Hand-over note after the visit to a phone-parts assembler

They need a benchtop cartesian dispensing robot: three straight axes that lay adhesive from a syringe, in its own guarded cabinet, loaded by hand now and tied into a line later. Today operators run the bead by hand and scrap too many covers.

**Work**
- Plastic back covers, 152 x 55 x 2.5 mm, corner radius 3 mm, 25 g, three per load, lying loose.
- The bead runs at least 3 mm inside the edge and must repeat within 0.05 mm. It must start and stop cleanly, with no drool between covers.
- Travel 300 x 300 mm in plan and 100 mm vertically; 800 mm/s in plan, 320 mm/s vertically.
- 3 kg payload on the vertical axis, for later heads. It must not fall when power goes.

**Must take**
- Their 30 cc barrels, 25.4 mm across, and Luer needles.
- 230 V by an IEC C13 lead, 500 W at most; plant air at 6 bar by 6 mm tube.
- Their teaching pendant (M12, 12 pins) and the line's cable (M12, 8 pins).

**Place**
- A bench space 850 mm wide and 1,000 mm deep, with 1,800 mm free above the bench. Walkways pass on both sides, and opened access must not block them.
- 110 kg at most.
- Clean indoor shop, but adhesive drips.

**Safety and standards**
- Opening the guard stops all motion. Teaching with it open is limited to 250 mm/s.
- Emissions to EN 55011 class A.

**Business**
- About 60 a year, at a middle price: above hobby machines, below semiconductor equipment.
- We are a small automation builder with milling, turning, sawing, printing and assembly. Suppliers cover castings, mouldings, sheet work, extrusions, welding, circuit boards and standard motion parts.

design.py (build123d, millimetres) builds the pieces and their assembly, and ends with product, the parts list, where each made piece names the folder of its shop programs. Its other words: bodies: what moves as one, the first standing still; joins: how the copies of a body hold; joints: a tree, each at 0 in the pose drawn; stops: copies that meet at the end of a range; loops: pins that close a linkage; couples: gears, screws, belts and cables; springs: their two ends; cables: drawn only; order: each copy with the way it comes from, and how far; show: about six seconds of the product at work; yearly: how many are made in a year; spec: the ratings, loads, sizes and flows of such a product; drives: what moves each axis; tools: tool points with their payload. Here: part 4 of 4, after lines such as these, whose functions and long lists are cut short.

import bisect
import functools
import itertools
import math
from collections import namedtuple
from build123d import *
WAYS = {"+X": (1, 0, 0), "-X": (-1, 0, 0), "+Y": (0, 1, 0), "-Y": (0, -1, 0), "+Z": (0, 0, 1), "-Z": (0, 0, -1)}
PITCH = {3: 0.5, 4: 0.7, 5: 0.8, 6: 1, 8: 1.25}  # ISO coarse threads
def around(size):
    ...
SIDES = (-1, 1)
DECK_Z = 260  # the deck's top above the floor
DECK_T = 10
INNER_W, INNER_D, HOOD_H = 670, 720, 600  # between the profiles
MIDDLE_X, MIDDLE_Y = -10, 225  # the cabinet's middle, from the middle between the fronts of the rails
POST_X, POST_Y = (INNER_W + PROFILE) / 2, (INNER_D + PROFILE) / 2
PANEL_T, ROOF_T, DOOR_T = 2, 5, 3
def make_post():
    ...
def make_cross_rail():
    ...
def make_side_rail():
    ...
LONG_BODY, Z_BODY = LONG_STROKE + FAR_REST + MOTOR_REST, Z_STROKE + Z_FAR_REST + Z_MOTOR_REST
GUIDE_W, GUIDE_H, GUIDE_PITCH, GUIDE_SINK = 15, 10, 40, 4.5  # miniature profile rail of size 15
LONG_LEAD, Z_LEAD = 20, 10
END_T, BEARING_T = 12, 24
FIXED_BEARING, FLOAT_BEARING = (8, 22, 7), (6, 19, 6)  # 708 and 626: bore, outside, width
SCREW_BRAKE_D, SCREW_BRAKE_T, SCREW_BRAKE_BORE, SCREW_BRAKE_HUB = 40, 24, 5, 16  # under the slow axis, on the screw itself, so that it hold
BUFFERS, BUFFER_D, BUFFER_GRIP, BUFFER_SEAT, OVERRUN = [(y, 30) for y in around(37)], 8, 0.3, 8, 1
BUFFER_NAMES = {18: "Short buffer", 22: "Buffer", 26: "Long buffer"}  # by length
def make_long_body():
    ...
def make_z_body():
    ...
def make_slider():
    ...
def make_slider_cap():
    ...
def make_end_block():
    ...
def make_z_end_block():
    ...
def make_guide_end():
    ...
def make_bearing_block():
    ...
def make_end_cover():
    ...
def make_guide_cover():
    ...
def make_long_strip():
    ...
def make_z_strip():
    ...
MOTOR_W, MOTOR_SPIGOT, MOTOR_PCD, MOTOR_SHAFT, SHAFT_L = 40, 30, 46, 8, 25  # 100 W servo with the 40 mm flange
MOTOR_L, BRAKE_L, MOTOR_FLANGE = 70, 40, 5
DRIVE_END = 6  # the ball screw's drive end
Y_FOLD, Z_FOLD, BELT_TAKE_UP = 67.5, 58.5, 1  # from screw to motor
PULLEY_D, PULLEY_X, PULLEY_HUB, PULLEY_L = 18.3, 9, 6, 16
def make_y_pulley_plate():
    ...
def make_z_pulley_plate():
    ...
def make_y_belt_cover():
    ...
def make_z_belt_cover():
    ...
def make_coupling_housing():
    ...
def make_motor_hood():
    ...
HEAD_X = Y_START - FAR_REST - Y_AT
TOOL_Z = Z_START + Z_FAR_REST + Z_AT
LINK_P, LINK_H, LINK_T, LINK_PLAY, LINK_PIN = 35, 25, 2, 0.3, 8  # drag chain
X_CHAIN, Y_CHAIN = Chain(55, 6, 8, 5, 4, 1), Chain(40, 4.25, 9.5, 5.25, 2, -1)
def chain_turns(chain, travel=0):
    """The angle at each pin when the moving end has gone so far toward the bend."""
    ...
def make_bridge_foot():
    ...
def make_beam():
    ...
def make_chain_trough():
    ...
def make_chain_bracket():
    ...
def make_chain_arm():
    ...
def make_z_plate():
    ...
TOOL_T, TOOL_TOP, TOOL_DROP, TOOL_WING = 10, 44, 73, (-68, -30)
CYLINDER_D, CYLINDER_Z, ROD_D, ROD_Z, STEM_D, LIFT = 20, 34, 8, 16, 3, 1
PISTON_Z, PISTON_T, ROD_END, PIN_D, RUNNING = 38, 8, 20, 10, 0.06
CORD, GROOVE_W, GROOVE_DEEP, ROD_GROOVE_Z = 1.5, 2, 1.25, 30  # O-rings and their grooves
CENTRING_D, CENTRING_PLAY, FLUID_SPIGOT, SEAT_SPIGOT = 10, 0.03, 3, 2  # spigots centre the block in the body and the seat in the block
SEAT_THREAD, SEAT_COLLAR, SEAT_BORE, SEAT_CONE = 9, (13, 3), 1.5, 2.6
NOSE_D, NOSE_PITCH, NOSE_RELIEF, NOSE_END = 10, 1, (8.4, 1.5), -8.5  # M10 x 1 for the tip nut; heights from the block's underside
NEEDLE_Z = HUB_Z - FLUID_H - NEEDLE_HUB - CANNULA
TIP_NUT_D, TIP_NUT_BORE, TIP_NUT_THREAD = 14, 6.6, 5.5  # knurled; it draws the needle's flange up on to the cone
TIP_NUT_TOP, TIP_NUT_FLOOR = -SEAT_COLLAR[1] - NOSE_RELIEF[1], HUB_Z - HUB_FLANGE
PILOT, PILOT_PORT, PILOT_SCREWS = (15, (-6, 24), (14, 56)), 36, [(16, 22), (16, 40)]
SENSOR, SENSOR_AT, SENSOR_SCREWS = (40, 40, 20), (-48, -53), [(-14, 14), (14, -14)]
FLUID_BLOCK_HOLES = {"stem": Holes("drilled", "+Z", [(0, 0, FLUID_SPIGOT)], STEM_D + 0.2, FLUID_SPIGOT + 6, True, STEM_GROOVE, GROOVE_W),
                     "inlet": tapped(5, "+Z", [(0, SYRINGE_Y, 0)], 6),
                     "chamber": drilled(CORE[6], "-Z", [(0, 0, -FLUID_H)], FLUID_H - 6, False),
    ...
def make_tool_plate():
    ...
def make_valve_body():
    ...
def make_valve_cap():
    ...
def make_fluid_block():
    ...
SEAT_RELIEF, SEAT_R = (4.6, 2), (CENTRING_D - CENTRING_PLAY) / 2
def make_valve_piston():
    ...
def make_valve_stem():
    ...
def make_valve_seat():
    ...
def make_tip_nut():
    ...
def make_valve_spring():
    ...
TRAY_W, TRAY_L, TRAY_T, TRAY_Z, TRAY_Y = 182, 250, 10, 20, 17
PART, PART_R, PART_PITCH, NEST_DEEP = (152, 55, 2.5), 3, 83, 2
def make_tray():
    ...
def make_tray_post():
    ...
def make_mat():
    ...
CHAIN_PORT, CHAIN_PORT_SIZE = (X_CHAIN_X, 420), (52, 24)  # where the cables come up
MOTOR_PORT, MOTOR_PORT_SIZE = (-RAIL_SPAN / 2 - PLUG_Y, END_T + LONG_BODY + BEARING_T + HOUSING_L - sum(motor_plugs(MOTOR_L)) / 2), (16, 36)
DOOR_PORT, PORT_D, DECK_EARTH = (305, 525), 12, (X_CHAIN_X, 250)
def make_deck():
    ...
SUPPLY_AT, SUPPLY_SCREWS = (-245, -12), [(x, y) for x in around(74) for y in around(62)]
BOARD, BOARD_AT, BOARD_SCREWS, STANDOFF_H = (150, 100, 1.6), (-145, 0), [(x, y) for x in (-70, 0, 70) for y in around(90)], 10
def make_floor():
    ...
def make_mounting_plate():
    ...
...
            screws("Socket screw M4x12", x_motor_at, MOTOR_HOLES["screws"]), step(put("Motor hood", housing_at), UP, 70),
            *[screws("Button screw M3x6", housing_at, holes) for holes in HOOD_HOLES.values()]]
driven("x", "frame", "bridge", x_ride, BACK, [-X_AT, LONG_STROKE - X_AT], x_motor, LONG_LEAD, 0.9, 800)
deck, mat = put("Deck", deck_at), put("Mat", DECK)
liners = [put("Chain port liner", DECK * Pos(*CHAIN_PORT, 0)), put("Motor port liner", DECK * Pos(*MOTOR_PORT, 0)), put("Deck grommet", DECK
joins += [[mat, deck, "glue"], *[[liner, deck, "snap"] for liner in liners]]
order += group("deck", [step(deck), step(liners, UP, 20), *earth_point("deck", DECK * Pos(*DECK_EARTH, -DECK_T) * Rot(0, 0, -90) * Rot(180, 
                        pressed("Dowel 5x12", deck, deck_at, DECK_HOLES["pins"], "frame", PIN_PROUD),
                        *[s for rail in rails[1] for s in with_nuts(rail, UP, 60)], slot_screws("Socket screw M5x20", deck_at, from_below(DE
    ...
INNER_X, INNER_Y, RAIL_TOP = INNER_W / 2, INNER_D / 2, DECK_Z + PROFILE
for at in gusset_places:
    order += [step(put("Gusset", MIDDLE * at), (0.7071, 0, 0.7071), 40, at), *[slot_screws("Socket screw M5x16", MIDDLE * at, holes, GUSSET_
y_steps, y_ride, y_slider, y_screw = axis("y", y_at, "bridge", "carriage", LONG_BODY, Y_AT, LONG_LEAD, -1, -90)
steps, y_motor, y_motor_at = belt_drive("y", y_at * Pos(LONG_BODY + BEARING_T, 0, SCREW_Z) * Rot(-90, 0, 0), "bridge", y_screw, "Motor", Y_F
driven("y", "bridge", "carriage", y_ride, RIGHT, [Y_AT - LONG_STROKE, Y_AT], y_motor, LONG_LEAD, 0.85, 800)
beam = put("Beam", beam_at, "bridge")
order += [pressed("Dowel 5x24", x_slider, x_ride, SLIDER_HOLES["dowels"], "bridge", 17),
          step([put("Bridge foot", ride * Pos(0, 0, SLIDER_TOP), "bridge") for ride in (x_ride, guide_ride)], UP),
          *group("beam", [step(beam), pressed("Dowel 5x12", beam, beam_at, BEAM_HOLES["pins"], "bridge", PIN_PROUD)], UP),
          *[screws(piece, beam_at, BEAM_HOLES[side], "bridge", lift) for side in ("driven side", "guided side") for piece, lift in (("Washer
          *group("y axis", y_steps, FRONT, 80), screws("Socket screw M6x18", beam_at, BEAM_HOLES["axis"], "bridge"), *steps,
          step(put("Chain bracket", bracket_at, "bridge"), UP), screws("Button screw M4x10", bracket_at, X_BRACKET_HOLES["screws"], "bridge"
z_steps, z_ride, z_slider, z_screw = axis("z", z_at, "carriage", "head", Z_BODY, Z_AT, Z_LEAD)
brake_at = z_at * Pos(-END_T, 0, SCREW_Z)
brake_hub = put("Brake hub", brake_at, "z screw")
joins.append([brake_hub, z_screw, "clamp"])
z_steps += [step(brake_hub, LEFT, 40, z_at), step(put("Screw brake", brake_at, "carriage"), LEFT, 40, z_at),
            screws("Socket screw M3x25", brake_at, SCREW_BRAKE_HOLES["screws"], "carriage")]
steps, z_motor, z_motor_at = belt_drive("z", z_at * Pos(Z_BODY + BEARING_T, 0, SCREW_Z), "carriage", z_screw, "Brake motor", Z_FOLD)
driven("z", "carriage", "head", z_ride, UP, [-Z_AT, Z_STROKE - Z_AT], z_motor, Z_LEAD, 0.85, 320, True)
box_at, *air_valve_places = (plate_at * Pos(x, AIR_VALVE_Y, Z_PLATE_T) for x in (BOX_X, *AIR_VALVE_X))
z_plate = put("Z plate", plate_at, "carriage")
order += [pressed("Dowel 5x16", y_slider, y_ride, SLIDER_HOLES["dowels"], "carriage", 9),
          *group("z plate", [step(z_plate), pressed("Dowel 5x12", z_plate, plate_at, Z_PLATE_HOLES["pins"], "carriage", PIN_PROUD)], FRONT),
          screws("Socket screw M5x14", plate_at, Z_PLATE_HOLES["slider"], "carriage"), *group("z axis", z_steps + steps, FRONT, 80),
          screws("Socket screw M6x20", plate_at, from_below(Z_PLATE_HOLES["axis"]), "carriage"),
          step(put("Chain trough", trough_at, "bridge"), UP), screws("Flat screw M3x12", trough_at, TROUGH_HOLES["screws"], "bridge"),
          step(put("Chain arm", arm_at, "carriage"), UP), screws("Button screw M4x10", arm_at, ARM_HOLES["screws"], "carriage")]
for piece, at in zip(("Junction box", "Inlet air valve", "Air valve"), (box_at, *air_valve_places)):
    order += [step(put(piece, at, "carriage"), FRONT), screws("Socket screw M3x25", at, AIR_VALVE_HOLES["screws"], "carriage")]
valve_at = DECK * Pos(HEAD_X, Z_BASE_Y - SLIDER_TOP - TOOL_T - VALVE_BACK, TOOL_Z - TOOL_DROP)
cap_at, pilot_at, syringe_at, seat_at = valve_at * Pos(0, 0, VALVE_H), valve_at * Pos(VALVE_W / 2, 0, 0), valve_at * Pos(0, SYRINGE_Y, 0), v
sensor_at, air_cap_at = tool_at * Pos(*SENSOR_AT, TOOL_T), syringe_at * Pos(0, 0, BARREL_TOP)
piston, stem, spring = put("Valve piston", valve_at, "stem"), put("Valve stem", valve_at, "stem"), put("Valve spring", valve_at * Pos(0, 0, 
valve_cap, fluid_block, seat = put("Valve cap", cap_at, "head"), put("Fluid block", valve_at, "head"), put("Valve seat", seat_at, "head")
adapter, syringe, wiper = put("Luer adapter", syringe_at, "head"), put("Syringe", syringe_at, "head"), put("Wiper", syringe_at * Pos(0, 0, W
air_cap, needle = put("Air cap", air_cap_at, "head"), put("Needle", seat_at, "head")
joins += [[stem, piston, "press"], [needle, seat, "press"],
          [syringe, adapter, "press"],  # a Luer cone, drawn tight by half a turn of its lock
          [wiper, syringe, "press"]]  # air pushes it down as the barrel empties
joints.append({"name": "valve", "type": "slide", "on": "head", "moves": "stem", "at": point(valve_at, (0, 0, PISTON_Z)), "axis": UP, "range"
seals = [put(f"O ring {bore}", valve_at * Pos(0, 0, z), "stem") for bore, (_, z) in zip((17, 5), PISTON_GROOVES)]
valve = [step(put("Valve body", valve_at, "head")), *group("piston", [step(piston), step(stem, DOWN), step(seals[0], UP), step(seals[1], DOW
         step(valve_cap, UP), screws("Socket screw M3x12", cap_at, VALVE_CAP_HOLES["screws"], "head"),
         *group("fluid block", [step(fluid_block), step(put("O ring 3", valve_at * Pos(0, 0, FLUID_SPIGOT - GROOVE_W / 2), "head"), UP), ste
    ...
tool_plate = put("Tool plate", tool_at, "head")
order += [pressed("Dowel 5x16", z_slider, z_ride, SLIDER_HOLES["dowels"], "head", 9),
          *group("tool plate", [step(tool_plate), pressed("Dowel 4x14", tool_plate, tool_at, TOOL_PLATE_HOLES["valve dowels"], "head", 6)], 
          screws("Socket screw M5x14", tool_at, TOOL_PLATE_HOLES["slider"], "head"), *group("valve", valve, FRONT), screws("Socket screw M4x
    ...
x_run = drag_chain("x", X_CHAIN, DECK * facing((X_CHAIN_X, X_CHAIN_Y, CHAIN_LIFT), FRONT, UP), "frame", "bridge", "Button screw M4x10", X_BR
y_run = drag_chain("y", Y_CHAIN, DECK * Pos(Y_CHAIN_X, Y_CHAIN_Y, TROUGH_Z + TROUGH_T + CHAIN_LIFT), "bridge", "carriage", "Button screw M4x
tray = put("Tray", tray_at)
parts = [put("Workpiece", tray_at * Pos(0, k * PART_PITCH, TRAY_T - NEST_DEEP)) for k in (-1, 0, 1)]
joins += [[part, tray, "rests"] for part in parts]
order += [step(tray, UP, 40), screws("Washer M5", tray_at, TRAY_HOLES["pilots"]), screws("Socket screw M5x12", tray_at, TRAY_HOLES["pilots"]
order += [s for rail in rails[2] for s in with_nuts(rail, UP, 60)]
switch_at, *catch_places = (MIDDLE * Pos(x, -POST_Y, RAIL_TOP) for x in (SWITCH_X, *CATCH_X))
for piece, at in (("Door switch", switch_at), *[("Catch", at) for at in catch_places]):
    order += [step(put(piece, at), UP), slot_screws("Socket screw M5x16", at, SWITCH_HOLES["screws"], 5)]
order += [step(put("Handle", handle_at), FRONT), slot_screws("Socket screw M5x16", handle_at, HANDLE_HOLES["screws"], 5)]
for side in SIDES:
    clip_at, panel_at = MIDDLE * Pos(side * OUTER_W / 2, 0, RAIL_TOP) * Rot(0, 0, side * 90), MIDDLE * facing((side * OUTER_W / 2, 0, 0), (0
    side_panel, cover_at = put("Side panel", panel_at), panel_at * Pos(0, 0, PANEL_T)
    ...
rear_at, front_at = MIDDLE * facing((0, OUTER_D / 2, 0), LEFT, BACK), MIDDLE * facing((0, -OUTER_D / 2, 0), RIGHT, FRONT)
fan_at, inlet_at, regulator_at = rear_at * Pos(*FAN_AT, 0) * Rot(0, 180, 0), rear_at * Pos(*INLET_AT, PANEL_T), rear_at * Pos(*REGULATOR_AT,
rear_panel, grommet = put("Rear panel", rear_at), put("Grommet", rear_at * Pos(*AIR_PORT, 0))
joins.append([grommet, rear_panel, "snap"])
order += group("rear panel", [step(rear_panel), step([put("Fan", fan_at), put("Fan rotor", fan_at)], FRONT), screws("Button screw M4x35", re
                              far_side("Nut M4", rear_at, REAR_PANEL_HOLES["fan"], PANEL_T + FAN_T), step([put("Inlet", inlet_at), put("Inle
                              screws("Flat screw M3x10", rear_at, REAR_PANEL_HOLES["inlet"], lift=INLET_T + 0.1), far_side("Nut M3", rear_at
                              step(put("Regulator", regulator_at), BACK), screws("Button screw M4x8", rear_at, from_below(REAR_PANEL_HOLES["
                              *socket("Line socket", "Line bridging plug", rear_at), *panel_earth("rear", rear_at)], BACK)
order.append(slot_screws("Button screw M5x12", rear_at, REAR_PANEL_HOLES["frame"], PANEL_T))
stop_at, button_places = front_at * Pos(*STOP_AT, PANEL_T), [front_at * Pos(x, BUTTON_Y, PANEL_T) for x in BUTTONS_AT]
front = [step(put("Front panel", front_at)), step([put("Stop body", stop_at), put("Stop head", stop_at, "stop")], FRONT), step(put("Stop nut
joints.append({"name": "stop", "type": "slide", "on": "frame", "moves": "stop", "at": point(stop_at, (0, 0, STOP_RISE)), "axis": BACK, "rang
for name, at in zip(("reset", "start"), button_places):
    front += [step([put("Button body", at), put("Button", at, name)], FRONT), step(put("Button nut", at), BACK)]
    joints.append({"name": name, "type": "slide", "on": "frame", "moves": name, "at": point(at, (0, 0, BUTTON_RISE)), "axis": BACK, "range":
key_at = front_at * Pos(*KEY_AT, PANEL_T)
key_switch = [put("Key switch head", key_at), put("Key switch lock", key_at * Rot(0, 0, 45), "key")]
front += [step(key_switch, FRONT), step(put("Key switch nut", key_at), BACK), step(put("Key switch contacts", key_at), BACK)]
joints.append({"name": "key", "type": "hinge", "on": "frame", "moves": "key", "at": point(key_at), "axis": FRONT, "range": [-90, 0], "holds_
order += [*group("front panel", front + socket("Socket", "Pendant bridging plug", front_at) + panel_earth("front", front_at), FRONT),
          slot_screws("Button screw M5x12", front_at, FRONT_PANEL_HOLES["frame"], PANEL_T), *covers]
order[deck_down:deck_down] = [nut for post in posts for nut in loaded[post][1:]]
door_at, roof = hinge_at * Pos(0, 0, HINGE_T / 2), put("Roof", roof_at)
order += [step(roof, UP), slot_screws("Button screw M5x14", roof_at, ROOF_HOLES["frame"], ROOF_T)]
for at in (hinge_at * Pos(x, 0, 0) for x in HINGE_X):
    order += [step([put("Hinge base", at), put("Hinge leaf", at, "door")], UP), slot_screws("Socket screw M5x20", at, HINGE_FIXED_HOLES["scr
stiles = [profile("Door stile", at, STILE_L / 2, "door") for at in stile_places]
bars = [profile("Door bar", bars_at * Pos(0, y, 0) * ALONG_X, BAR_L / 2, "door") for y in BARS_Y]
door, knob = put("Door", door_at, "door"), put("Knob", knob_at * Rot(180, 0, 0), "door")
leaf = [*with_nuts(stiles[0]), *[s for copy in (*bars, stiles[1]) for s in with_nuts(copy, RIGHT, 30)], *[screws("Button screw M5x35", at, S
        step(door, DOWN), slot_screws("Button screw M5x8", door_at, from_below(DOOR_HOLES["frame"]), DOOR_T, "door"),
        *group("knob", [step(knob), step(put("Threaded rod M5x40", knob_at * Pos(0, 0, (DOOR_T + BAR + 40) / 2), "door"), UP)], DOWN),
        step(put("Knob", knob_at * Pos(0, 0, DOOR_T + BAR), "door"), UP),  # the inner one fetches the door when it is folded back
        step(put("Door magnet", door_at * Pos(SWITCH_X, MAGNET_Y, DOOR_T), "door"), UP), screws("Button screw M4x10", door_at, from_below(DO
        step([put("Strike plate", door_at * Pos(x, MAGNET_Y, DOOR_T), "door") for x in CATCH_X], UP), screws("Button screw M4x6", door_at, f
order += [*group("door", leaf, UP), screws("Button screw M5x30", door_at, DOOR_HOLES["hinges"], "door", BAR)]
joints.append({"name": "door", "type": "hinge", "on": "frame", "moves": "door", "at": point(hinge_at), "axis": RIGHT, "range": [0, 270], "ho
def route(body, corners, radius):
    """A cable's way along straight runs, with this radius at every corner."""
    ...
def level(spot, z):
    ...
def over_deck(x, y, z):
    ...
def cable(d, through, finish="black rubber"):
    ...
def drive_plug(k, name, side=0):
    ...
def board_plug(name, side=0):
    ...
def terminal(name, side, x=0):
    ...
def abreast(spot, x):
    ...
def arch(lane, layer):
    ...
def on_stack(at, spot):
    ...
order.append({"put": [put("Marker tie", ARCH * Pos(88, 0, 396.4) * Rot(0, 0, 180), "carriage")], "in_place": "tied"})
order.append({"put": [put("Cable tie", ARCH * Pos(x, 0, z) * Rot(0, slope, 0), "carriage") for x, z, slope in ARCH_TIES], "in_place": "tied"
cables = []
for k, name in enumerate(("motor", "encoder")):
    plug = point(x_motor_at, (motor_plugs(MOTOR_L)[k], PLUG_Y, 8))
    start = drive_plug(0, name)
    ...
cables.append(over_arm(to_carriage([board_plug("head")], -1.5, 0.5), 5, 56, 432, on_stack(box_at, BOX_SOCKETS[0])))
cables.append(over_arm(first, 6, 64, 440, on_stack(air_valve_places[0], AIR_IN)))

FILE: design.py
# The screw brake's lead runs from the junction box down the right side of the Z axis.
box_front, brake_side = point(box_at, BRAKE_OUT), point(brake_at, (-SCREW_BRAKE_T / 2, -SCREW_BRAKE_D / 2, 0))
beside = abreast(brake_side, brake_side[0] + 22)
cables.append(cable(3, route("carriage", [box_front, (box_front[0], brake_side[1], box_front[2]), level(beside, box_front[2]), beside, brake_side], 10)))


def to_head(d, start, z, lane, layer, sag, end, finish="black rubber"):
    """From the valve stack round the loop. Below the last tie it hangs free, in a bight that pays out the Z stroke."""
    corners = arch(lane, layer)
    bight = [level(corners[3], DECK_Z + sag), over_deck(HEAD_X - 104, corners[3][1] - 6, sag)]
    way = route("carriage", [start, level(start, DECK_Z + z), over_deck(HEAD_X - 60, start[1], z), *corners[:3], level(corners[3], DECK_Z + 325)], 3.2 * d)
    free = route("head", [way[-1][1], *bight, *end], 4 * d)
    return cable(d, way + [["carriage", *spot[1:]] for spot in free[1:3]] + free[3:], finish)


cap_top, pilot_top = point(air_cap_at, (0, 0, AIR_CAP_H)), point(pilot_at, (PILOT[0] / 2, 0, PILOT[2][1] + 10))
pilot_lead, sensor_plug = point(pilot_at, (PILOT[0] / 2, 16, PILOT[2][1])), point(sensor_at, (0, SENSOR[1] / 2 + 10, SENSOR[2] / 2))
cables += [to_head(4, on_stack(air_valve_places[0], AIR_OUT), 420, 1, 0, 280, [over_deck(HEAD_X - 58, 100, 288), (HEAD_X - 42, cap_top[1] + 10, cap_top[2] + 30),
                                                                               level(cap_top, cap_top[2] + 30), cap_top], "clear"),
           to_head(4, on_stack(air_valve_places[1], AIR_OUT), 425, 0, 0, 246, [over_deck(HEAD_X - 52, 116, 300), over_deck(HEAD_X + 2, 116, 302), level(pilot_top, DECK_Z + 270), pilot_top]),
           to_head(3, on_stack(box_at, BOX_SOCKETS[1]), 410, -1, 1, 238, [over_deck(HEAD_X - 52, 124, 290), over_deck(HEAD_X - 2, 126, 292), level(pilot_lead, DECK_Z + 258), pilot_lead]),
           to_head(4, on_stack(box_at, BOX_SOCKETS[2]), 415, -1, 0, 220, [over_deck(HEAD_X - 84, 132, 270), level(sensor_plug, DECK_Z + 270), sensor_plug])]


def side_on(at, spot, way):
    """A terminal that a wire meets from its side, and the corner before it."""
    return point(at, [s + 22 * w for s, w in zip(spot, way)]), point(at, spot)


def supply_terminal(k):
    return side_on(supply_at, (SUPPLY_SIZE[0] / 2, SUPPLY_FIRST + SUPPLY_PITCH * k, SUPPLY_SIZE[2] - 11), RIGHT)


def lead(start, end, out, d=3, finish="grey plastic"):
    """A lead in the bay: from one terminal to a lane so far before the mounting plate, along that, and to the other."""
    start, end = (list(t) if isinstance(t, tuple) else [t] for t in (start, end))
    lane = BAY.position.X - out
    return cable(d, route("frame", [*start[::-1], abreast(start[0], lane), abreast(end[0], lane), *end], 3.2 * d), finish)


def lug_end(name):
    """The wire leaves the lug's barrel, and then the wall that the lug is on."""
    return point(lugs[name], (39, 0, 26)), *side_on(lugs[name], (17, 0, 2.2), RIGHT)


def socket_end(panel_at, side):
    return side_on(panel_at, (SOCKET_AT[0] + 2.2 * side, SOCKET_AT[1], PANEL_T - SOCKET_TAIL - SOCKET_CUPS), DOWN)


def filter_terminal(end, side):
    """The filter's input is on the right, its output on the left."""
    return side_on(filter_ends[end], (end * FILTER_BLOCK[0] / 2, side * FILTER_PITCH, FILTER_BLOCK[2] / 2), (end, 0, 0))


def unfiltered(tab, end, finish):
    """From the inlet straight down to the filter, away from all filtered leads."""
    above = (tab[0], end[1], tab[2])
    return cable(3, route("frame", [tab, above, level(above, end[2]), end], 12), finish)


def relay(side, k):
    return terminal("Safety relay", side, 5 * k)


inlet_tabs = [side_on(inlet_at, (*tab, -INLET_DEEP - INLET_TAB), DOWN) for tab in INLET_TABS]
earthed = [inlet_tabs[2], *map(lug_end, lugs), supply_terminal(2), *[drive_plug(k, "mains", 6) for k in range(3)], filter_terminal(-1, 0)]  # each on a way of its own
switch_end = point(switch_at, (SWITCH[0] / 2, 0, SWITCH[2] / 2))
hood_x, hood_y, hood_z = MIDDLE_X + INNER_X - 6, MIDDLE_Y + INNER_Y - 8, HOOD_H - 8
behind_post = (MIDDLE_X + POST_X, MIDDLE_Y - INNER_Y + 6)
MAINS = ((-1, "brown plastic"), (1, "blue plastic"))
cables += [*[unfiltered(tab[-1], filter_terminal(1, side)[-1], colour) for tab, (side, colour) in zip(inlet_tabs, MAINS)],
           *[lead(filter_terminal(-1, side), terminal("Breaker", 1, 9 * side), 122 + 2 * side, 3, colour) for side, colour in MAINS],
           *[lead(terminal("Earth block", SIDES[k % 2], 5.5 * (k // 2 - 3.5)), end, 120 + 1.5 * k, 3, "green plastic") for k, end in enumerate(earthed)],
           *[lead(terminal("Breaker", -1, 9 * side), terminal("Mains block", -1, 3 * side - 6), 78 + 2 * side, 3, colour) for side, colour in MAINS],
           *[lead(terminal("Mains block", -1, 3 * side + 6), supply_terminal(k), 126, 3, colour) for k, (side, colour) in enumerate(MAINS)],
           *[lead(terminal("Mains block", 1, 8 * k - 8), drive_plug(k, "mains"), 142 - 7 * k, 6, "black rubber") for k in range(3)],
           *[lead(board_plug(f"{name} drive"), drive_plug(k, "control"), 124 + 5 * k, 5) for k, name in enumerate("XYZ")],
           *[lead(relay(-1, -2 - k), drive_plug(k, "torque off"), 134 - 5 * k, 4, "yellow plastic") for k in range(3)],
           lead(board_plug("brake"), drive_plug(2, "motor", -6), 138),
           *[lead(supply_terminal(3 + k), board_plug("power", 1.6 - 3.2 * k), 60, 2, colour) for k, colour in enumerate(("black plastic", "red plastic"))],
           lead(relay(1, -4), board_plug("safety"), 130, 4),
           *[lead(board_plug(name), socket_end(at, 1), 136, 3) for name, at in (("pendant", front_at), ("line", rear_at))],
           *[lead(relay(1, k), socket_end(at, -1), 140, 3, "yellow plastic") for k, at in ((0, front_at), (-2, rear_at))],
           *[lead(relay(-1, 3 + k), side_on(stop_at, (x, 0, -STOP_DEEP), DOWN), 120, 3, "yellow plastic") for k, x in enumerate(around(10))],
           *[lead(relay(1, 3 + k), side_on(key_at, (x, 0, -KEY_DEEP), DOWN), 126, 3, "yellow plastic") for k, x in enumerate(around(20))],
           *[lead(relay(-1, k), side_on(button_places[0], (4.75 * side, 0, -BUTTON_DEEP), DOWN), 110 + side, 1.6) for k, side in enumerate(SIDES)],
           *[lead(board_plug("panel", side), side_on(button_places[1], (4.75 * side, 0, -BUTTON_DEEP), DOWN), 116 + side, 1.6) for side in SIDES],
           *[lead(board_plug("fan", 0.8 * side), side_on(fan_at, (side, FAN_W / 2 - 1, FAN_T), UP), 64 + side, 1.4, colour) for side, colour in zip(SIDES, ("red plastic", "black plastic"))],
           cable(4, route("frame", [switch_end, abreast(switch_end, hood_x - 6), over_deck(hood_x, behind_post[1], 70), over_deck(*behind_post, 110), over_deck(*behind_post, hood_z),
                                    over_deck(hood_x, hood_y, hood_z), over_deck(hood_x, hood_y, 85), over_deck(*DOOR_PORT, 45), (*DOOR_PORT, 225),
                                    (-274, DOOR_PORT[1], 225), abreast(relay(1, -1), -274), relay(1, -1)], 13), "yellow plastic")]


def chain_pose(name, chain, travel):
    free = (round(chain.lower) + 3, round(chain.lower + chain.bend) - 3)
    return {f"{name} link {k}": round(turn - rest, 2) for k, (turn, rest) in enumerate(zip(chain_turns(chain, travel), chain_turns(chain))) if k >= chain.still and k not in free}


def travel_to(start, end, speed):
    count = max(1, math.ceil(max(abs(b - a) for a, b in zip(start[:2], end[:2])) / LINK_P))
    spots = [[round(a + (b - a) * (k + 1) / count, 2) for a, b in zip(start, end)] for k in range(count)]
    seconds = round(max(math.dist(start[:3], end[:3]) / speed / count, 0.04), 3)
    return [{"move": {"x": x, "y": y, "z": z, "valve": lift, **chain_pose("x", X_CHAIN, -x), **chain_pose("y", Y_CHAIN, y)}, "seconds": seconds, "steady": True} for x, y, z, lift in spots]


# The stroke passes over the left rail. There, for y under -60, the controller keeps z above -45, in teaching too.
BEAD_GAP, CLEAR_Z = 0.5, -50
WORK_Z = round(TRAY_Z + TRAY_T - NEST_DEEP + PART[2] + BEAD_GAP - (TOOL_Z - TOOL_DROP + NEEDLE_Z), 1)
PROGRAM = [((14, 14, WORK_Z, 0), 200), ((14, 14, WORK_Z, LIFT), 200), ((14, 154, WORK_Z, LIFT), 200), ((-28, 154, WORK_Z, LIFT), 200), ((-28, 14, WORK_Z, LIFT), 200),
           ((14, 14, WORK_Z, LIFT), 200), ((14, 14, WORK_Z, 0), 200), ((14, 14, CLEAR_Z, 0), 250), ((-175, 14, CLEAR_Z, 0), 300), ((-175, 14, WORK_Z, 0), 250),
           ((-175, 14, WORK_Z, LIFT), 200), ((-175, 154, WORK_Z, LIFT), 200), ((-175, 154, WORK_Z, 0), 200), ((-175, 154, 0, 0), 250), ((0, 0, 0, 0), 250)]
show = [frame for start, (end, speed) in zip([(0, 0, 0, 0), *(spot for spot, _ in PROGRAM)], PROGRAM) for frame in travel_to(start, end, speed)]


# ---------------------------------------------------------------- the list of pieces
def made(name, material, finish):
    return {name: {"folder": name.lower().replace(" ", "_"), "material": material, "finish": finish}}


def bought(name, what, material, finish, grams, threads=(), **more):
    return {name: {"bought": what, "material": material, "finish": finish, "grams": grams, **({"threads": list(threads)} if threads else {}), **more}}


def thread(d, start, end, male=False, pitch=None):
    return {"male": male, "d": d, "pitch": pitch or PITCH[d], "from": list(start), "to": list(end)}


def threads_of(*tables):
    return [thread(holes.d, spot, [s - holes.depth * w for s, w in zip(spot, WAYS[holes.way])]) for table in tables for holes in table.values() if holes.kind == "tapped" for spot in holes.spots]


EXTRUDED, PLATE, SHEET, SILVER = "aluminium 6063-T6", "aluminium 6061-T6", "aluminium 5052-H32", "anodised aluminium"
STANDARDS = {"Socket screw": "ISO4762", "Button screw": "ISO7380", "Flat screw": "ISO10642", "Set screw": "ISO4026", "Nut": "ISO4032", "Nyloc nut": "ISO10511",
             "Clinch nut": "CLINCH", "Washer": "ISO7089", "Nylon washer": "NYLON", "Dowel": "ISO2338", "Threaded rod": "ROD"}
pieces = {name: {"bought": f"{STANDARDS[kind]} {size}"} for name in places for kind, _, size in [name.rpartition(" ")] if kind in STANDARDS}
for material, finish, names in (
        (EXTRUDED, SILVER, ("Post", "Side rail", "Cross rail", "Long body", "Z body", "Slider", "Beam", "Chain trough", "Door stile", "Door bar")),
        (PLATE, SILVER, ("End block", "Z end block", "Guide end", "Bearing block", "Y pulley plate", "Z pulley plate", "Coupling housing", "Bridge foot", "Z plate", "Tool plate", "Tray post")),
        (PLATE, "#9a9a98 anodised aluminium", ("Deck",)), (PLATE, "#1b1c1f anodised aluminium", ("Tray",)), (PLATE, "#45474c anodised aluminium", ("Valve body", "Valve cap")),
        (PLATE, "#d8486c anodised aluminium", ("Fluid block",)), (SHEET, SILVER, ("Motor hood", "Chain bracket", "Chain arm", "Panel clip", "End cover", "Guide cover")),
        (SHEET, "aluminium", ("Floor", "Mounting plate")), ("stainless steel 420", "ground steel", ("Valve stem",)), ("PA12", "white plastic", ("Slider cap",)),
        (SHEET, "#cfd0d4 paint", ("Side panel", "Rear panel", "Front panel", "Bay cover")), ("stainless spring steel 301", "polished stainless steel", ("Long strip", "Z strip")),
        ("stainless steel 303", "stainless steel", ("Valve piston", "Valve seat", "Tip nut")), ("stainless steel 304", "stainless steel", ("Valve spring",)),
        ("PC", "clear", ("Roof", "Door")), ("PA12", "dark grey plastic", ("Y belt cover", "Z belt cover")), ("rubber NBR", "black rubber", ("Mat",)), ("FR4", "green", ("Controller board",))):
    for name in names:
        pieces |= made(name, material, finish)

pieces["Valve seat"]["threads"] = [thread(6, (0, 0, SEAT_SPIGOT + SEAT_RELIEF[1]), (0, 0, SEAT_THREAD), True), thread(NOSE_D, (0, 0, TIP_NUT_TOP), (0, 0, NOSE_END), True, NOSE_PITCH)]
pieces["Tip nut"]["threads"] = [thread(NOSE_D, (0, 0, TIP_NUT_TOP), (0, 0, TIP_NUT_TOP - TIP_NUT_THREAD), False, NOSE_PITCH)]
for length, name in BUFFER_NAMES.items():
    pieces |= bought(name, f"urethane buffer {BUFFER_D} x {length}, 90 Shore A", "TPU", "#d9a441 plastic", round(0.06 * length, 1))
pieces["Fluid block"]["threads"] = threads_of(FLUID_BLOCK_HOLES)
for size, length, lead_mm in (("Long", LONG_BODY, LONG_LEAD), ("Z", Z_BODY, Z_LEAD)):
    what = f"ball screw 12 x {lead_mm}, C7, thread {length} long, with flanged nut"  # ends and flange are ordered to drawing
    pieces |= bought(f"{size} ball screw", what, "bearing steel", "bright steel", round(0.8 * length + 15), [thread(8, (length + 15.5, 0, 0), (length + BEARING_T, 0, 0), True, 1)])
    pieces |= bought(f"{size} ball nut", what, "bearing steel", "grey steel", 140)
    pieces |= bought(f"{size} guide rail", f"miniature profile rail 15, holes at {GUIDE_PITCH}, {length - 1} long", "bearing steel", "ground steel", round(1.02 * length))
for name, what, grams in (("Motor", "AC servo motor 100 W 200 V, 0.32 N m, 3000 rpm, flange 40, batteryless multi-turn absolute encoder", 350),
                          ("Brake motor", "AC servo motor 100 W 200 V, 0.32 N m, 3000 rpm, flange 40, batteryless multi-turn absolute encoder, 24 V spring brake 0.32 N m", 600)):
    pieces |= bought(name, what, "aluminium", "black paint", grams) | bought(f"{name} rotor", what, "steel", "bright steel", 90)
for name, chain, grams in (("X chain", X_CHAIN, 22), ("Y chain", Y_CHAIN, 18)):
    for part in ("link", "fixed end", "moving end"):
        pieces |= bought(f"{name} {part}", f"drag chain {part}, pitch 35, 25 x {chain.width}" + ", with cable clamp comb" * (part != "link"), "PA6-GF30", "black plastic", grams)
for ring, grams in (("outer", 7), ("inner", 4)):
    pieces |= bought(f"Thrust bearing {ring} ring", "angular contact ball bearing 708, 8 x 22 x 7", "bearing steel", "bright steel", grams)
    pieces[f"Floating bearing {ring} ring"] = {"bought": "BEARING 626"}
pieces |= {f"O ring {bore}": {"bought": f"ORING {bore}x{CORD}", "material": "rubber FKM"} for bore in (3, 5, 7, 17, 20)} | {"E clip": {"bought": "DIN6799 5"}}
STOP, BUTTON = "emergency stop button 22 mm, 40 mm head, twist release, 2 NC", "panel push button 19 mm, momentary, flush, 5 A"
INLET, SUPPLY = "IEC appliance inlet with switch and fuse, C14, 10 A, screwed", "enclosed power supply 24 V 50 W, 2.2 A, 99 x 82 x 30"
FAN, FOOT, HINGE = "axial fan 80 x 25 with closed corners, 24 V 2 W", "levelling foot, fixed base M8 x 30, base 30, rubber pad, 100 kg", "strap torque hinge, 270 degrees, 6 N m, zinc die-cast"
SOCKET, LINE_SOCKET = "circular connector M12 A, 12 pins, panel, front mount, 30 V, 1.5 A", "circular connector M12 A, 8 pins, panel, front mount, 30 V, 2 A"
MAINS_FILTER = "mains EMC filter, single phase, two stages, 250 V 10 A, 50 dB at 150 kHz, leakage under 1 mA, covered terminals, 98 x 52 x 35"
KEY_SWITCH = "panel key switch 22 mm, 2 positions, maintained, 1 NO + 1 NC"
for entry in (
        ("Guide block", "ball guide block 15, 4.6 kN", "bearing steel", "ground steel", 59, threads_of(GUIDE_BLOCK_HOLES)),
        ("Locknut", "bearing locknut M8 x 1, self-locking", "steel", "blackened steel", 4, [thread(8, (0, 0, 0), (0, 0, 6), False, 1)]),
        *[(name, "spring-applied brake 24 V 6 W, 0.2 N m, 40 x 24, with clamp hub, bore 5", material, finish, grams)
          for name, material, finish, grams in (("Screw brake", "steel", "black paint", 150), ("Brake hub", "aluminium", "aluminium", 20))],
        ("Shim", "shim ring DIN 988, 16 x 22 x 0.3", "spring steel", "bright steel", 0.4), ("Clamp plate", "clamping plate with two anti-turn tabs for slot 8, for M8", "steel", "zinc steel", 14),
        ("Coupling", "disc coupling 20 x 26 with clamp hubs, bores 6 and 8, 1 N m", "aluminium", "aluminium", 18),
        ("Screw pulley", "timing pulley 3GT, 20 teeth, bore 6", "aluminium", "aluminium", 10, [thread(3, (PULLEY_HUB / 2, 0, 8), (PULLEY_HUB / 2, 0, 3))]),
        ("Motor pulley", "timing pulley 3GT, 20 teeth, bore 8", "aluminium", "aluminium", 9, [thread(3, (PULLEY_HUB / 2, 0, 8), (PULLEY_HUB / 2, 0, 4))]),
        ("Y belt", "timing belt 195-3GT-6", "rubber CR", "black rubber", 3), ("Z belt", "timing belt 177-3GT-6", "rubber CR", "black rubber", 3),
        ("Syringe", "syringe barrel 30 cc, amber, Luer lock", "PP", "#f26a10 plastic", 13), ("Wiper", "syringe piston 30 cc", "LDPE", "white plastic", 2),
        ("Air cap", "syringe adapter 30 cc with bayonet, for 4 mm tube", "acetal (POM)", "#27549c plastic", 12),
        ("Needle", "dispensing needle 20 gauge, 12.7 long, Luer hub", "PP", "pink plastic", 0.5),
        ("Luer adapter", "Luer adapter, female to M5, with gasket", "stainless steel 316", "stainless steel", 2, [thread(5, (0, 0, 0), (0, 0, -4.5), True)]),
        ("Pilot valve", "solenoid valve 3/2, 24 V 1 W, flange mounted, with gasket", "PBT-GF30", "black plastic", 35),
        ("Inlet air valve", "plug-in stacking solenoid valve 3/2 with regulator and the stack's inlet, 24 V 1 W", "PBT-GF30", "white plastic", 32),
        ("Air valve", "plug-in stacking solenoid valve 3/2 with regulator, 24 V 1 W", "PBT-GF30", "white plastic", 30),
        ("Junction box", "junction block of a valve stack, with three sockets, 24 V", "PBT-GF30", "black plastic", 20), ("Height sensor", "laser height sensor 24 V 1 W, range 100, output 0 to 5 V", "aluminium", "black paint", 60),
        ("Gusset", "corner bracket 40 x 40 x 28 for slot 8", "aluminium", "dark grey paint", 30), ("Handle", "bridge handle, holes 132", "PA6-GF30", "black plastic", 70),
        ("Hinge base", HINGE, "zinc", "black paint", 60), ("Hinge leaf", HINGE, "zinc", "black paint", 175, threads_of(HINGE_LEAF_HOLES)),
        ("Knob", "mushroom knob 28 with brass insert M5", "PA6", "black plastic", 8, [thread(5, (0, 0, 0), (0, 0, 10))]),
        ("Door switch", "coded magnetic safety switch, 2 NC, 24 V", "PBT-GF30", "yellow plastic", 25),
        ("Door magnet", "coded magnet for a safety switch", "PBT-GF30", "yellow plastic", 20, threads_of(MAGNET_HOLES)),
        ("Catch", "magnetic door catch for slot 8, 25 N", "PA6-GF30", "black plastic", 30),
        ("Strike plate", "strike plate 40 x 14 for a magnetic catch", "mild steel", "zinc steel", 12.6, threads_of(STRIKE_HOLES)),
        ("Servo drive", "servo drive 230 V, 100 W, 0.9 A, 3.2 A peak, step and direction, RS-485 Modbus, two-channel safe torque off, dynamic brake", "aluminium", "dark grey plastic", 700),
        ("DIN rail", "DIN rail TH35 x 7.5, 200 long", "steel", "zinc steel", 66), ("Breaker", "circuit breaker 2 pole C6, 230 V, for DIN rail", "PA6", "white plastic", 220),
        ("Mains block", "distribution terminal block, 2 poles of 5 ways, 230 V 20 A, for DIN rail", "PA6", "grey plastic", 80),
        ("Safety relay", "configurable safety relay, 24 V 3 W, eight two-channel inputs, timed outputs, reset and feedback inputs, PL e, for DIN rail", "PA6", "yellow plastic", 300),
        ("Earth block", "earth distribution block, 16 ways, for DIN rail", "brass", "green plastic", 100),
        ("Mains filter", MAINS_FILTER, "steel", "zinc steel", 160), *[(f"Filter {end}", MAINS_FILTER, "PBT-GF30", "black plastic", 15) for end in ("input", "output")],
        *[entry for name, what in (("Socket", SOCKET), ("Line socket", LINE_SOCKET)) for entry in (
            (name, what, "nickel brass", "nickel", 21, [thread(16, (0, 0, -SOCKET_TAIL), (0, 0, 0), True, 1.5), thread(SOCKET_THREAD, (0, 0, SOCKET_FACE), (0, 0, SOCKET_FLOOR), False, SOCKET_PITCH)]),
            (f"{name} nut", what, "nickel brass", "nickel", 2.8, [thread(16, (0, 0, -PANEL_T - 3), (0, 0, -PANEL_T), False, 1.5)]))],
        *[(f"{name} bridging plug", f"bridging plug M12 A, {pins} pins, both stop channels linked inside", "nickel brass", "nickel", 16,
           [thread(SOCKET_THREAD, (0, 0, 0), (0, 0, -BRIDGING_REACH), True, SOCKET_PITCH)]) for name, pins in (("Pendant", 12), ("Line", 8))],
        ("Key switch head", KEY_SWITCH, "PA6", "black plastic", 12, [thread(22, (0, 0, -PANEL_T), (0, 0, -KEY_NECK), True, 1.5)]), ("Key switch lock", KEY_SWITCH, "zinc", "chrome", 24),
        ("Key switch nut", KEY_SWITCH, "PA6", "grey plastic", 2.5, [thread(22, (0, 0, -PANEL_T), (0, 0, -PANEL_T - 5), False, 1.5)]), ("Key switch contacts", KEY_SWITCH, "PA6", "grey plastic", 31),
        ("Earth lug", "ring terminal M4, 1.5 mm2", "copper", "tin", 1), ("Toothed washer", "toothed lock washer DIN 6798 A, M4", "spring steel", "zinc steel", 0.1),
        ("Standoff", "hexagon standoff M3 x 10, male and female", "brass", "nickel", 2, [thread(3, (0, 0, 0), (0, 0, -6), True), thread(3, (0, 0, STANDOFF_H), (0, 0, STANDOFF_H - 6))]),
        ("Regulator", "filter regulator with gauge and shut-off, 0.05 to 0.7 MPa, 6 mm tube", "aluminium", "light grey paint", 220, threads_of(REGULATOR_HOLES)),
        ("Grommet", "rubber grommet, hole 12, bore 8, panel 2", "rubber NBR", "black rubber", 0.6), ("Deck grommet", "long rubber cable sleeve, hole 12, bore 8, wall 10", "rubber NBR", "black rubber", 1.2),
        ("Chain port liner", "rubber edge guard for a 10 mm plate, 146 long", "rubber EPDM", "black rubber", 3), ("Motor port liner", "rubber edge guard for a 10 mm plate, 98 long", "rubber EPDM", "black rubber", 2),
        ("Slot nut", "T-slot nut for profile, slot 8, M5, drop-in with ball, steel", "mild steel", "zinc steel", 14.3, [thread(5, (0, 0, SLOT_NUT.rib), (0, 0, -SLOT_NUT.under))]),  # the toothed kind, which earths the profiles
        ("Door nut", "T-slot nut for profile, slot 5, M5, drop-in with ball, steel", "mild steel", "zinc steel", 2.2, [thread(5, (0, 0, DOOR_NUT.rib), (0, 0, -DOOR_NUT.under))]),
        ("Foot stud", FOOT, "zinc steel", "zinc steel", 13.6, [thread(8, (0, 0, 0), (0, 0, 30), True)]), ("Foot base", FOOT, "PA6", "black plastic", 3.7),
        ("Foot pad", FOOT, "rubber NBR", "black rubber", 1.6),
        ("Stop body", STOP, "PA6", "black plastic", 14, [thread(22, (0, 0, -STOP_NECK), (0, 0, -0.5), True, 1.5)]), ("Stop head", STOP, "PA6", "red plastic", 14),
        ("Stop nut", STOP, "PA6", "grey plastic", 4, [thread(22, (0, 0, -PANEL_T - 6), (0, 0, -PANEL_T), False, 1.5)]), ("Stop contacts", STOP, "PA6", "grey plastic", 28),
        ("Button body", BUTTON, "stainless steel 304", "stainless steel", 21.6, [thread(19, (0, 0, 0), (0, 0, -16), True, 1)]), ("Button", BUTTON, "stainless steel 304", "stainless steel", 3.6),
        ("Button nut", BUTTON, "nickel brass", "nickel", 4.2, [thread(19, (0, 0, -PANEL_T), (0, 0, -PANEL_T - 3), False, 1)]),
        ("Inlet", INLET, "PA6", "black plastic", 28), ("Inlet rocker", INLET, "PC", "red plastic", 1.5),
        ("Supply", SUPPLY, "aluminium", "aluminium", 230, [thread(3, (*p, 0), (*p, 3)) for p in SUPPLY_SCREWS]), ("Supply cover", SUPPLY, "PC", "clear", 1.5),
        ("Fan", FAN, "PBT-GF30", "black plastic", 43.5), ("Fan rotor", FAN, "PBT-GF30", "dark grey plastic", 30)):
    pieces |= bought(*entry)
pieces |= bought("Workpiece", "phone back cover", "PC", "white plastic", 25, prop=True) | bought("Marker tie", "marker tie with label 38 x 16", "PA6", "white plastic", 1, flexible=True)
pieces |= bought("Cable tie", "cable tie 3.6 x 140, nylon, 180 N", "PA6", "black plastic", 0.6, flexible=True)


def copies(piece, shape):
    return [at * shape for at in places[piece]]


if __name__ == "__main__":
    assembly = Compound(children=[
        *copies("Post", make_post()),  # Post
        *copies("Side rail", make_side_rail()),  # Side rail
        *copies("Cross rail", make_cross_rail()),  # Cross rail
        *copies("Floor", make_floor()),  # Floor
        *copies("Controller board", make_controller_board()),  # Controller board
        *copies("Long body", make_long_body()),  # Long body
        *copies("Slider", make_slider()),  # Slider
        *copies("Bearing block", make_bearing_block()),  # Bearing block
        *copies("End block", make_end_block()),  # End block
        *copies("Z end block", make_z_end_block()),  # Z end block
        *copies("Long strip", make_long_strip()),  # Long strip
        *copies("Guide end", make_guide_end()),  # Guide end
        *copies("Coupling housing", make_coupling_housing()),  # Coupling housing
        *copies("Motor hood", make_motor_hood()),  # Motor hood
        *copies("Deck", make_deck()),  # Deck
        *copies("Mat", make_mat()),  # Mat
        *copies("Tray post", make_tray_post()),  # Tray post
        *copies("Y pulley plate", make_y_pulley_plate()),  # Y pulley plate
        *copies("Y belt cover", make_y_belt_cover()),  # Y belt cover
        *copies("Bridge foot", make_bridge_foot()),  # Bridge foot
        *copies("Beam", make_beam()),  # Beam
        *copies("Chain bracket", make_chain_bracket()),  # Chain bracket
        *copies("Z body", make_z_body()),  # Z body
        *copies("Z strip", make_z_strip()),  # Z strip
        *copies("Z pulley plate", make_z_pulley_plate()),  # Z pulley plate
        *copies("Z belt cover", make_z_belt_cover()),  # Z belt cover
        *copies("Z plate", make_z_plate()),  # Z plate
        *copies("Chain trough", make_chain_trough()),  # Chain trough
        *copies("Chain arm", make_chain_arm()),  # Chain arm
        *copies("Valve piston", make_valve_piston()),  # Valve piston
        *copies("Valve stem", make_valve_stem()),  # Valve stem
        *copies("Valve spring", make_valve_spring()),  # Valve spring
        *copies("Valve cap", make_valve_cap()),  # Valve cap
        *copies("Fluid block", make_fluid_block()),  # Fluid block
        *copies("Valve seat", make_valve_seat()),  # Valve seat
        *copies("Valve body", make_valve_body()),  # Valve body
        *copies("Tool plate", make_tool_plate()),  # Tool plate
        *copies("Tray", make_tray()),  # Tray
        *copies("Panel clip", make_panel_clip()),  # Panel clip
        *copies("Side panel", make_side_panel()),  # Side panel
        *copies("Rear panel", make_rear_panel()),  # Rear panel
        *copies("Front panel", make_front_panel()),  # Front panel
        *copies("Roof", make_roof()),  # Roof
        *copies("Door", make_door()),  # Door
        *copies("Door stile", make_door_stile()),  # Door stile
        *copies("Door bar", make_door_bar()),  # Door bar
        *copies("Mounting plate", make_mounting_plate()),  # Mounting plate
        *copies("Bay cover", make_bay_cover()),  # Bay cover
        *copies("Slider cap", make_slider_cap()),  # Slider cap
        *copies("End cover", make_end_cover()),  # End cover
        *copies("Guide cover", make_guide_cover()),  # Guide cover
        *copies("Tip nut", make_tip_nut()),  # Tip nut
        *copies("Foot stud", make_foot_stud()),  # Foot stud
        *copies("Foot base", make_foot_base()),  # Foot base
        *copies("Foot pad", make_foot_pad()),  # Foot pad
        *copies("Clamp plate", make_clamp_plate()),  # Clamp plate
        *copies("Supply", make_supply()),  # Supply
        *copies("Supply cover", make_supply_cover()),  # Supply cover
        *copies("Servo drive", make_servo_drive()),  # Servo drive
        *copies("DIN rail", make_din_rail()),  # DIN rail
        *copies("Breaker", make_din_unit("Breaker")),  # Breaker
        *copies("Mains block", make_din_unit("Mains block")),  # Mains block
        *copies("Safety relay", make_din_unit("Safety relay")),  # Safety relay
        *copies("Earth block", make_din_unit("Earth block")),  # Earth block
        *copies("Mains filter", make_mains_filter()),  # Mains filter
        *copies("Filter input", make_filter_terminals()),  # Filter input
        *copies("Filter output", make_filter_terminals()),  # Filter output
        *copies("Standoff", make_standoff()),  # Standoff
        *copies("Toothed washer", make_toothed_washer()),  # Toothed washer
        *copies("Earth lug", make_earth_lug()),  # Earth lug
        *copies("Slot nut", make_slot_nut(SLOT_NUT)),  # Slot nut
        *copies("Door nut", make_slot_nut(DOOR_NUT)),  # Door nut
        *copies("Long guide rail", make_guide_rail(LONG_BODY)),  # Long guide rail
        *copies("Guide block", make_guide_block()),  # Guide block
        *copies("Long ball screw", make_ball_screw(LONG_BODY)),  # Long ball screw
        *copies("Long ball nut", make_ball_nut()),  # Long ball nut
        *copies("Short buffer", make_buffer(18)),  # Short buffer
        *copies("Buffer", make_buffer(22)),  # Buffer
        *copies("Long buffer", make_buffer(26)),  # Long buffer
        *copies("Thrust bearing outer ring", make_bearing_ring(FIXED_BEARING, True)),  # Thrust bearing outer ring
        *copies("Thrust bearing inner ring", make_bearing_ring(FIXED_BEARING, False)),  # Thrust bearing inner ring
        *copies("Locknut", make_locknut()),  # Locknut
        *copies("Screw brake", make_screw_brake()),  # Screw brake
        *copies("Brake hub", make_brake_hub()),  # Brake hub
        *copies("Shim", make_shim()),  # Shim
        *copies("Floating bearing outer ring", make_bearing_ring(FLOAT_BEARING, True)),  # Floating bearing outer ring
        *copies("Floating bearing inner ring", make_bearing_ring(FLOAT_BEARING, False)),  # Floating bearing inner ring
        *copies("E clip", make_e_clip()),  # E clip
        *copies("Coupling", make_coupling()),  # Coupling
        *copies("Motor", make_motor(MOTOR_L)),  # Motor
        *copies("Motor rotor", make_rotor(MOTOR_L)),  # Motor rotor
        *copies("Chain port liner", make_port_liner(CHAIN_PORT_SIZE)),  # Chain port liner
        *copies("Motor port liner", make_port_liner(MOTOR_PORT_SIZE)),  # Motor port liner
        *copies("Deck grommet", make_grommet(DECK_T, 1)),  # Deck grommet
        *copies("Gusset", make_gusset()),  # Gusset
        *copies("Screw pulley", make_pulley(DRIVE_END)),  # Screw pulley
        *copies("Motor pulley", make_pulley(MOTOR_SHAFT)),  # Motor pulley
        *copies("Y belt", make_belt(Y_FOLD)),  # Y belt
        *copies("Z guide rail", make_guide_rail(Z_BODY)),  # Z guide rail
        *copies("Z ball screw", make_ball_screw(Z_BODY)),  # Z ball screw
        *copies("Z ball nut", make_ball_nut()),  # Z ball nut
        *copies("Brake motor", make_motor(MOTOR_L + BRAKE_L)),  # Brake motor
        *copies("Brake motor rotor", make_rotor(MOTOR_L + BRAKE_L)),  # Brake motor rotor
        *copies("Z belt", make_belt(Z_FOLD)),  # Z belt
        *copies("Junction box", make_junction_box()),  # Junction box
        *copies("Inlet air valve", make_air_valve(AIR_IN, AIR_OUT)),  # Inlet air valve
        *copies("Air valve", make_air_valve(AIR_OUT)),  # Air valve
        *copies("Luer adapter", make_luer_adapter()),  # Luer adapter
        *copies("Syringe", make_syringe()),  # Syringe
        *copies("Wiper", make_wiper()),  # Wiper
        *copies("Air cap", make_air_cap()),  # Air cap
        *copies("Needle", make_needle()),  # Needle
        *copies("Pilot valve", make_pilot_valve()),  # Pilot valve
        *copies("Height sensor", make_height_sensor()),  # Height sensor
        *copies("X chain fixed end", make_chain_end(X_CHAIN, -1)),  # X chain fixed end
        *copies("X chain link", make_chain_link(X_CHAIN)),  # X chain link
        *copies("X chain moving end", make_chain_end(X_CHAIN, 1)),  # X chain moving end
        *copies("Y chain fixed end", make_chain_end(Y_CHAIN, -1)),  # Y chain fixed end
        *copies("Y chain link", make_chain_link(Y_CHAIN)),  # Y chain link
        *copies("Y chain moving end", make_chain_end(Y_CHAIN, 1)),  # Y chain moving end
        *copies("Workpiece", make_workpiece()),  # Workpiece
        *copies("Door switch", make_door_switch()),  # Door switch
        *copies("Handle", make_handle()),  # Handle
        *copies("Grommet", make_grommet(PANEL_T, 2)),  # Grommet
        *copies("Fan", make_fan()),  # Fan
        *copies("Fan rotor", make_fan_rotor()),  # Fan rotor
        *copies("Inlet", make_inlet()),  # Inlet
        *copies("Inlet rocker", make_inlet_rocker()),  # Inlet rocker
        *copies("Regulator", make_regulator()),  # Regulator
        *copies("Socket", make_socket(PENDANT_PINS)),  # Socket
        *copies("Line socket", make_socket(LINE_PINS)),  # Line socket
        *copies("Line socket nut", make_socket_nut()),  # Line socket nut
        *copies("Socket nut", make_socket_nut()),  # Socket nut
        *copies("Pendant bridging plug", make_bridging_plug(PENDANT_PINS)),  # Pendant bridging plug
        *copies("Line bridging plug", make_bridging_plug(LINE_PINS)),  # Line bridging plug
        *copies("Stop body", make_stop_body()),  # Stop body
        *copies("Stop head", make_stop_head()),  # Stop head
        *copies("Stop nut", make_stop_nut()),  # Stop nut
        *copies("Stop contacts", make_stop_contacts()),  # Stop contacts
        *copies("Button body", make_button_body()),  # Button body
        *copies("Button", make_button()),  # Button
        *copies("Button nut", make_button_nut()),  # Button nut
        *copies("Hinge base", make_hinge_base()),  # Hinge base
        *copies("Hinge leaf", make_hinge_leaf()),  # Hinge leaf
        *copies("Knob", make_knob()),  # Knob
        *copies("Door magnet", make_door_magnet()),  # Door magnet
        *copies("Catch", make_catch()),  # Catch
        *copies("Strike plate", make_strike_plate()),  # Strike plate
        *copies("Key switch head", make_key_switch_head()),  # Key switch head
        *copies("Key switch lock", make_key_switch_lock()),  # Key switch lock
        *copies("Key switch nut", make_key_switch_nut()),  # Key switch nut
        *copies("Key switch contacts", make_key_switch_contacts()),  # Key switch contacts
        *copies("Cable tie", make_cable_tie()),  # Cable tie
        *copies("Marker tie", make_marker_tie()),  # Marker tie
        *copies("Button screw M3x5", make_button_screw(3, 5)),  # Button screw M3x5
        *copies("Button screw M3x6", make_button_screw(3, 6)),  # Button screw M3x6
        *copies("Button screw M4x10", make_button_screw(4, 10)),  # Button screw M4x10
        *copies("Button screw M4x16", make_button_screw(4, 16)),  # Button screw M4x16
        *copies("Button screw M4x35", make_button_screw(4, 35)),  # Button screw M4x35
        *copies("Button screw M4x5", make_button_screw(4, 5)),  # Button screw M4x5
        *copies("Button screw M4x8", make_button_screw(4, 8)),  # Button screw M4x8
        *copies("Button screw M4x6", make_button_screw(4, 6)),  # Button screw M4x6
        *copies("Button screw M5x8", make_button_screw(5, 8)),  # Button screw M5x8
        *copies("Button screw M5x12", make_button_screw(5, 12)),  # Button screw M5x12
        *copies("Button screw M5x14", make_button_screw(5, 14)),  # Button screw M5x14
        *copies("Button screw M5x30", make_button_screw(5, 30)),  # Button screw M5x30
        *copies("Button screw M5x35", make_button_screw(5, 35)),  # Button screw M5x35

        *copies("Button screw M8x20", make_button_screw(8, 20)),  # Button screw M8x20
        *copies("Clinch nut M4", make_clinch_nut(4)),  # Clinch nut M4
        *copies("Dowel 3x10", make_dowel(3, 10)),  # Dowel 3x10
        *copies("Dowel 4x14", make_dowel(4, 14)),  # Dowel 4x14
        *copies("Dowel 5x12", make_dowel(5, 12)),  # Dowel 5x12
        *copies("Dowel 5x16", make_dowel(5, 16)),  # Dowel 5x16
        *copies("Dowel 5x24", make_dowel(5, 24)),  # Dowel 5x24
        *copies("Flat screw M3x10", make_flat_screw(3, 10)),  # Flat screw M3x10
        *copies("Flat screw M3x12", make_flat_screw(3, 12)),  # Flat screw M3x12
        *copies("Nut M3", make_nut(3)),  # Nut M3
        *copies("Nut M4", make_nut(4)),  # Nut M4
        *copies("Nyloc nut M4", make_nyloc_nut(4)),  # Nyloc nut M4
        *copies("Nylon washer M4", make_washer(4)),  # Nylon washer M4
        *copies("O ring 17", make_o_ring(17)),  # O ring 17
        *copies("O ring 20", make_o_ring(20)),  # O ring 20
        *copies("O ring 3", make_o_ring(3)),  # O ring 3
        *copies("O ring 5", make_o_ring(5)),  # O ring 5
        *copies("O ring 7", make_o_ring(7)),  # O ring 7
        *copies("Set screw M3x4", make_set_screw(3, 4)),  # Set screw M3x4
        *copies("Socket screw M3x10", make_socket_screw(3, 10)),  # Socket screw M3x10
        *copies("Socket screw M3x12", make_socket_screw(3, 12)),  # Socket screw M3x12
        *copies("Socket screw M3x20", make_socket_screw(3, 20)),  # Socket screw M3x20
        *copies("Socket screw M3x25", make_socket_screw(3, 25)),  # Socket screw M3x25
        *copies("Socket screw M3x6", make_socket_screw(3, 6)),  # Socket screw M3x6
        *copies("Socket screw M4x12", make_socket_screw(4, 12)),  # Socket screw M4x12
        *copies("Socket screw M4x14", make_socket_screw(4, 14)),  # Socket screw M4x14
        *copies("Socket screw M4x16", make_socket_screw(4, 16)),  # Socket screw M4x16
        *copies("Socket screw M4x20", make_socket_screw(4, 20)),  # Socket screw M4x20
        *copies("Socket screw M4x50", make_socket_screw(4, 50)),  # Socket screw M4x50
        *copies("Socket screw M5x12", make_socket_screw(5, 12)),  # Socket screw M5x12
        *copies("Socket screw M5x14", make_socket_screw(5, 14)),  # Socket screw M5x14
        *copies("Socket screw M5x16", make_socket_screw(5, 16)),  # Socket screw M5x16
        *copies("Socket screw M5x20", make_socket_screw(5, 20)),  # Socket screw M5x20
        *copies("Socket screw M6x18", make_socket_screw(6, 18)),  # Socket screw M6x18
        *copies("Socket screw M6x20", make_socket_screw(6, 20)),  # Socket screw M6x20
        *copies("Threaded rod M5x40", make_threaded_rod(5, 40)),  # Threaded rod M5x40
        *copies("Washer M4", make_washer(4)),  # Washer M4
        *copies("Washer M5", make_washer(5)),  # Washer M5
    ])

# Rails: 230 V 6 A from the fused inlet through the mains filter, the breaker and the mains block to the supply and the three drives (0.9 A each, 3.2 A peak, on 0.75 mm2).
#        The drives stay powered while the door is open. 24 V 2.2 A from the supply to the controller board, which makes 5 V and 3.3 V and feeds
#        the safety relay, the fan and the head.
# X, Y, Z motor (three phases and an earth core) and encoder: each from its own drive; X through the deck, Y along the X chain, Z along both chains.
# Position: the board reads each multi-turn absolute encoder from its drive over the RS-485 pair of the control lead, at switch-on, after every stop
#        and while it runs, and resets alarms the same way. The drives hold the stroke limits too. Each datum is stored once, at the far buffers.
# Z motor's brake (0.3 A): board output, by two cores of the Z motor cable. Screw brake (0.25 A), pilot valve, air valves, height sensor: board, by the head cable
#        and the junction box. In teaching the board lifts the screw brake only while the Z axis moves.
# Safety relay, two channels each: emergency stop, door switch, the pendant's stop, its enabling switch, the line's stop; also key switch and reset button.
#        On a stop it drops the board's RUN input, so that the drives brake (0.1 s, 40 mm from full speed), and 0.15 s later both safe-torque-off channels
#        of each drive and the 24 V of brakes and valves. Each drive's monitor contact answers in the same lead, and a fault bars the reset.
#        With the key at teach the enabling switch stands in for the door switch, and the board's TEACH input limits speed to 250 mm/s.
# Pendant socket: 24 V and RS-485 from the board, stop and enabling switch (8 contacts) to the safety relay. The pendant is sold apart.
# Line socket: 24 V, busy and part from the board, the line's stop (4 contacts) to the safety relay.
# Each socket comes with a bridging plug, which closes its two stop channels while it isn't used; the enabling contacts stay open.
# Board plugs: supply JST VH 2, fan PH 2, start button XH 2, brake XH 3, pendant XH 4, safety relay XH 5, line XH 6, head XH 8, each drive XH 10 with one pin-out.
#        The RS-485 pairs have a TVS array at the plug of each drive and of the pendant.
# Earth: inlet to the earth block, and from there one wire each to floor, mounting plate, deck, panels, covers, supply, drives and mains filter. The motors take theirs from the drives.
# Start button and fan: board. Air: regulator, 6 mm hose along both chains, air valves, 4 mm hoses to the syringe and the pilot valve.
product = {
    "name": "Inline cartesian dispensing robot",
    "yearly": 60,
    "pieces": pieces,
    "bodies": bodies,
    "joins": joins,
    "joints": joints,
    "couples": couples,
    "loops": loops,
    "drives": drives,  # the valve's stem is not among them: air under its piston lifts it, and the spring shuts it
    "tools": [{"on": needle, "at": point(valve_at, (0, 0, NEEDLE_Z)), "payload_kg": 3}],
    "stops": [{"joint": "valve", "at": 0, "between": [stem, seat]}, {"joint": "valve", "at": LIFT, "between": [piston, valve_cap]},
              {"joint": "door", "at": 0, "between": [knob, roof]}, {"joint": "door", "at": 270, "between": [door, posts[0]]}],
    "springs": [{"copy": spring, "from": ["stem", point(valve_at, (0, 0, PISTON_Z + PISTON_T))], "to": ["head", point(cap_at)]}],
    "cables": cables,
    "order": order,
    "show": show,
    "spec": {"grams": 80000,
             "volts": 230, "watts": 500,
             "flows": [{"of": "adhesive", "bar": 5, "in": point(syringe_at, (0, 0, 0)), "out": point(seat_at, (0, 0, -6)), "open": {"valve": LIFT}, "shut": {"valve": 0}, "bore": 0.6}]},
}
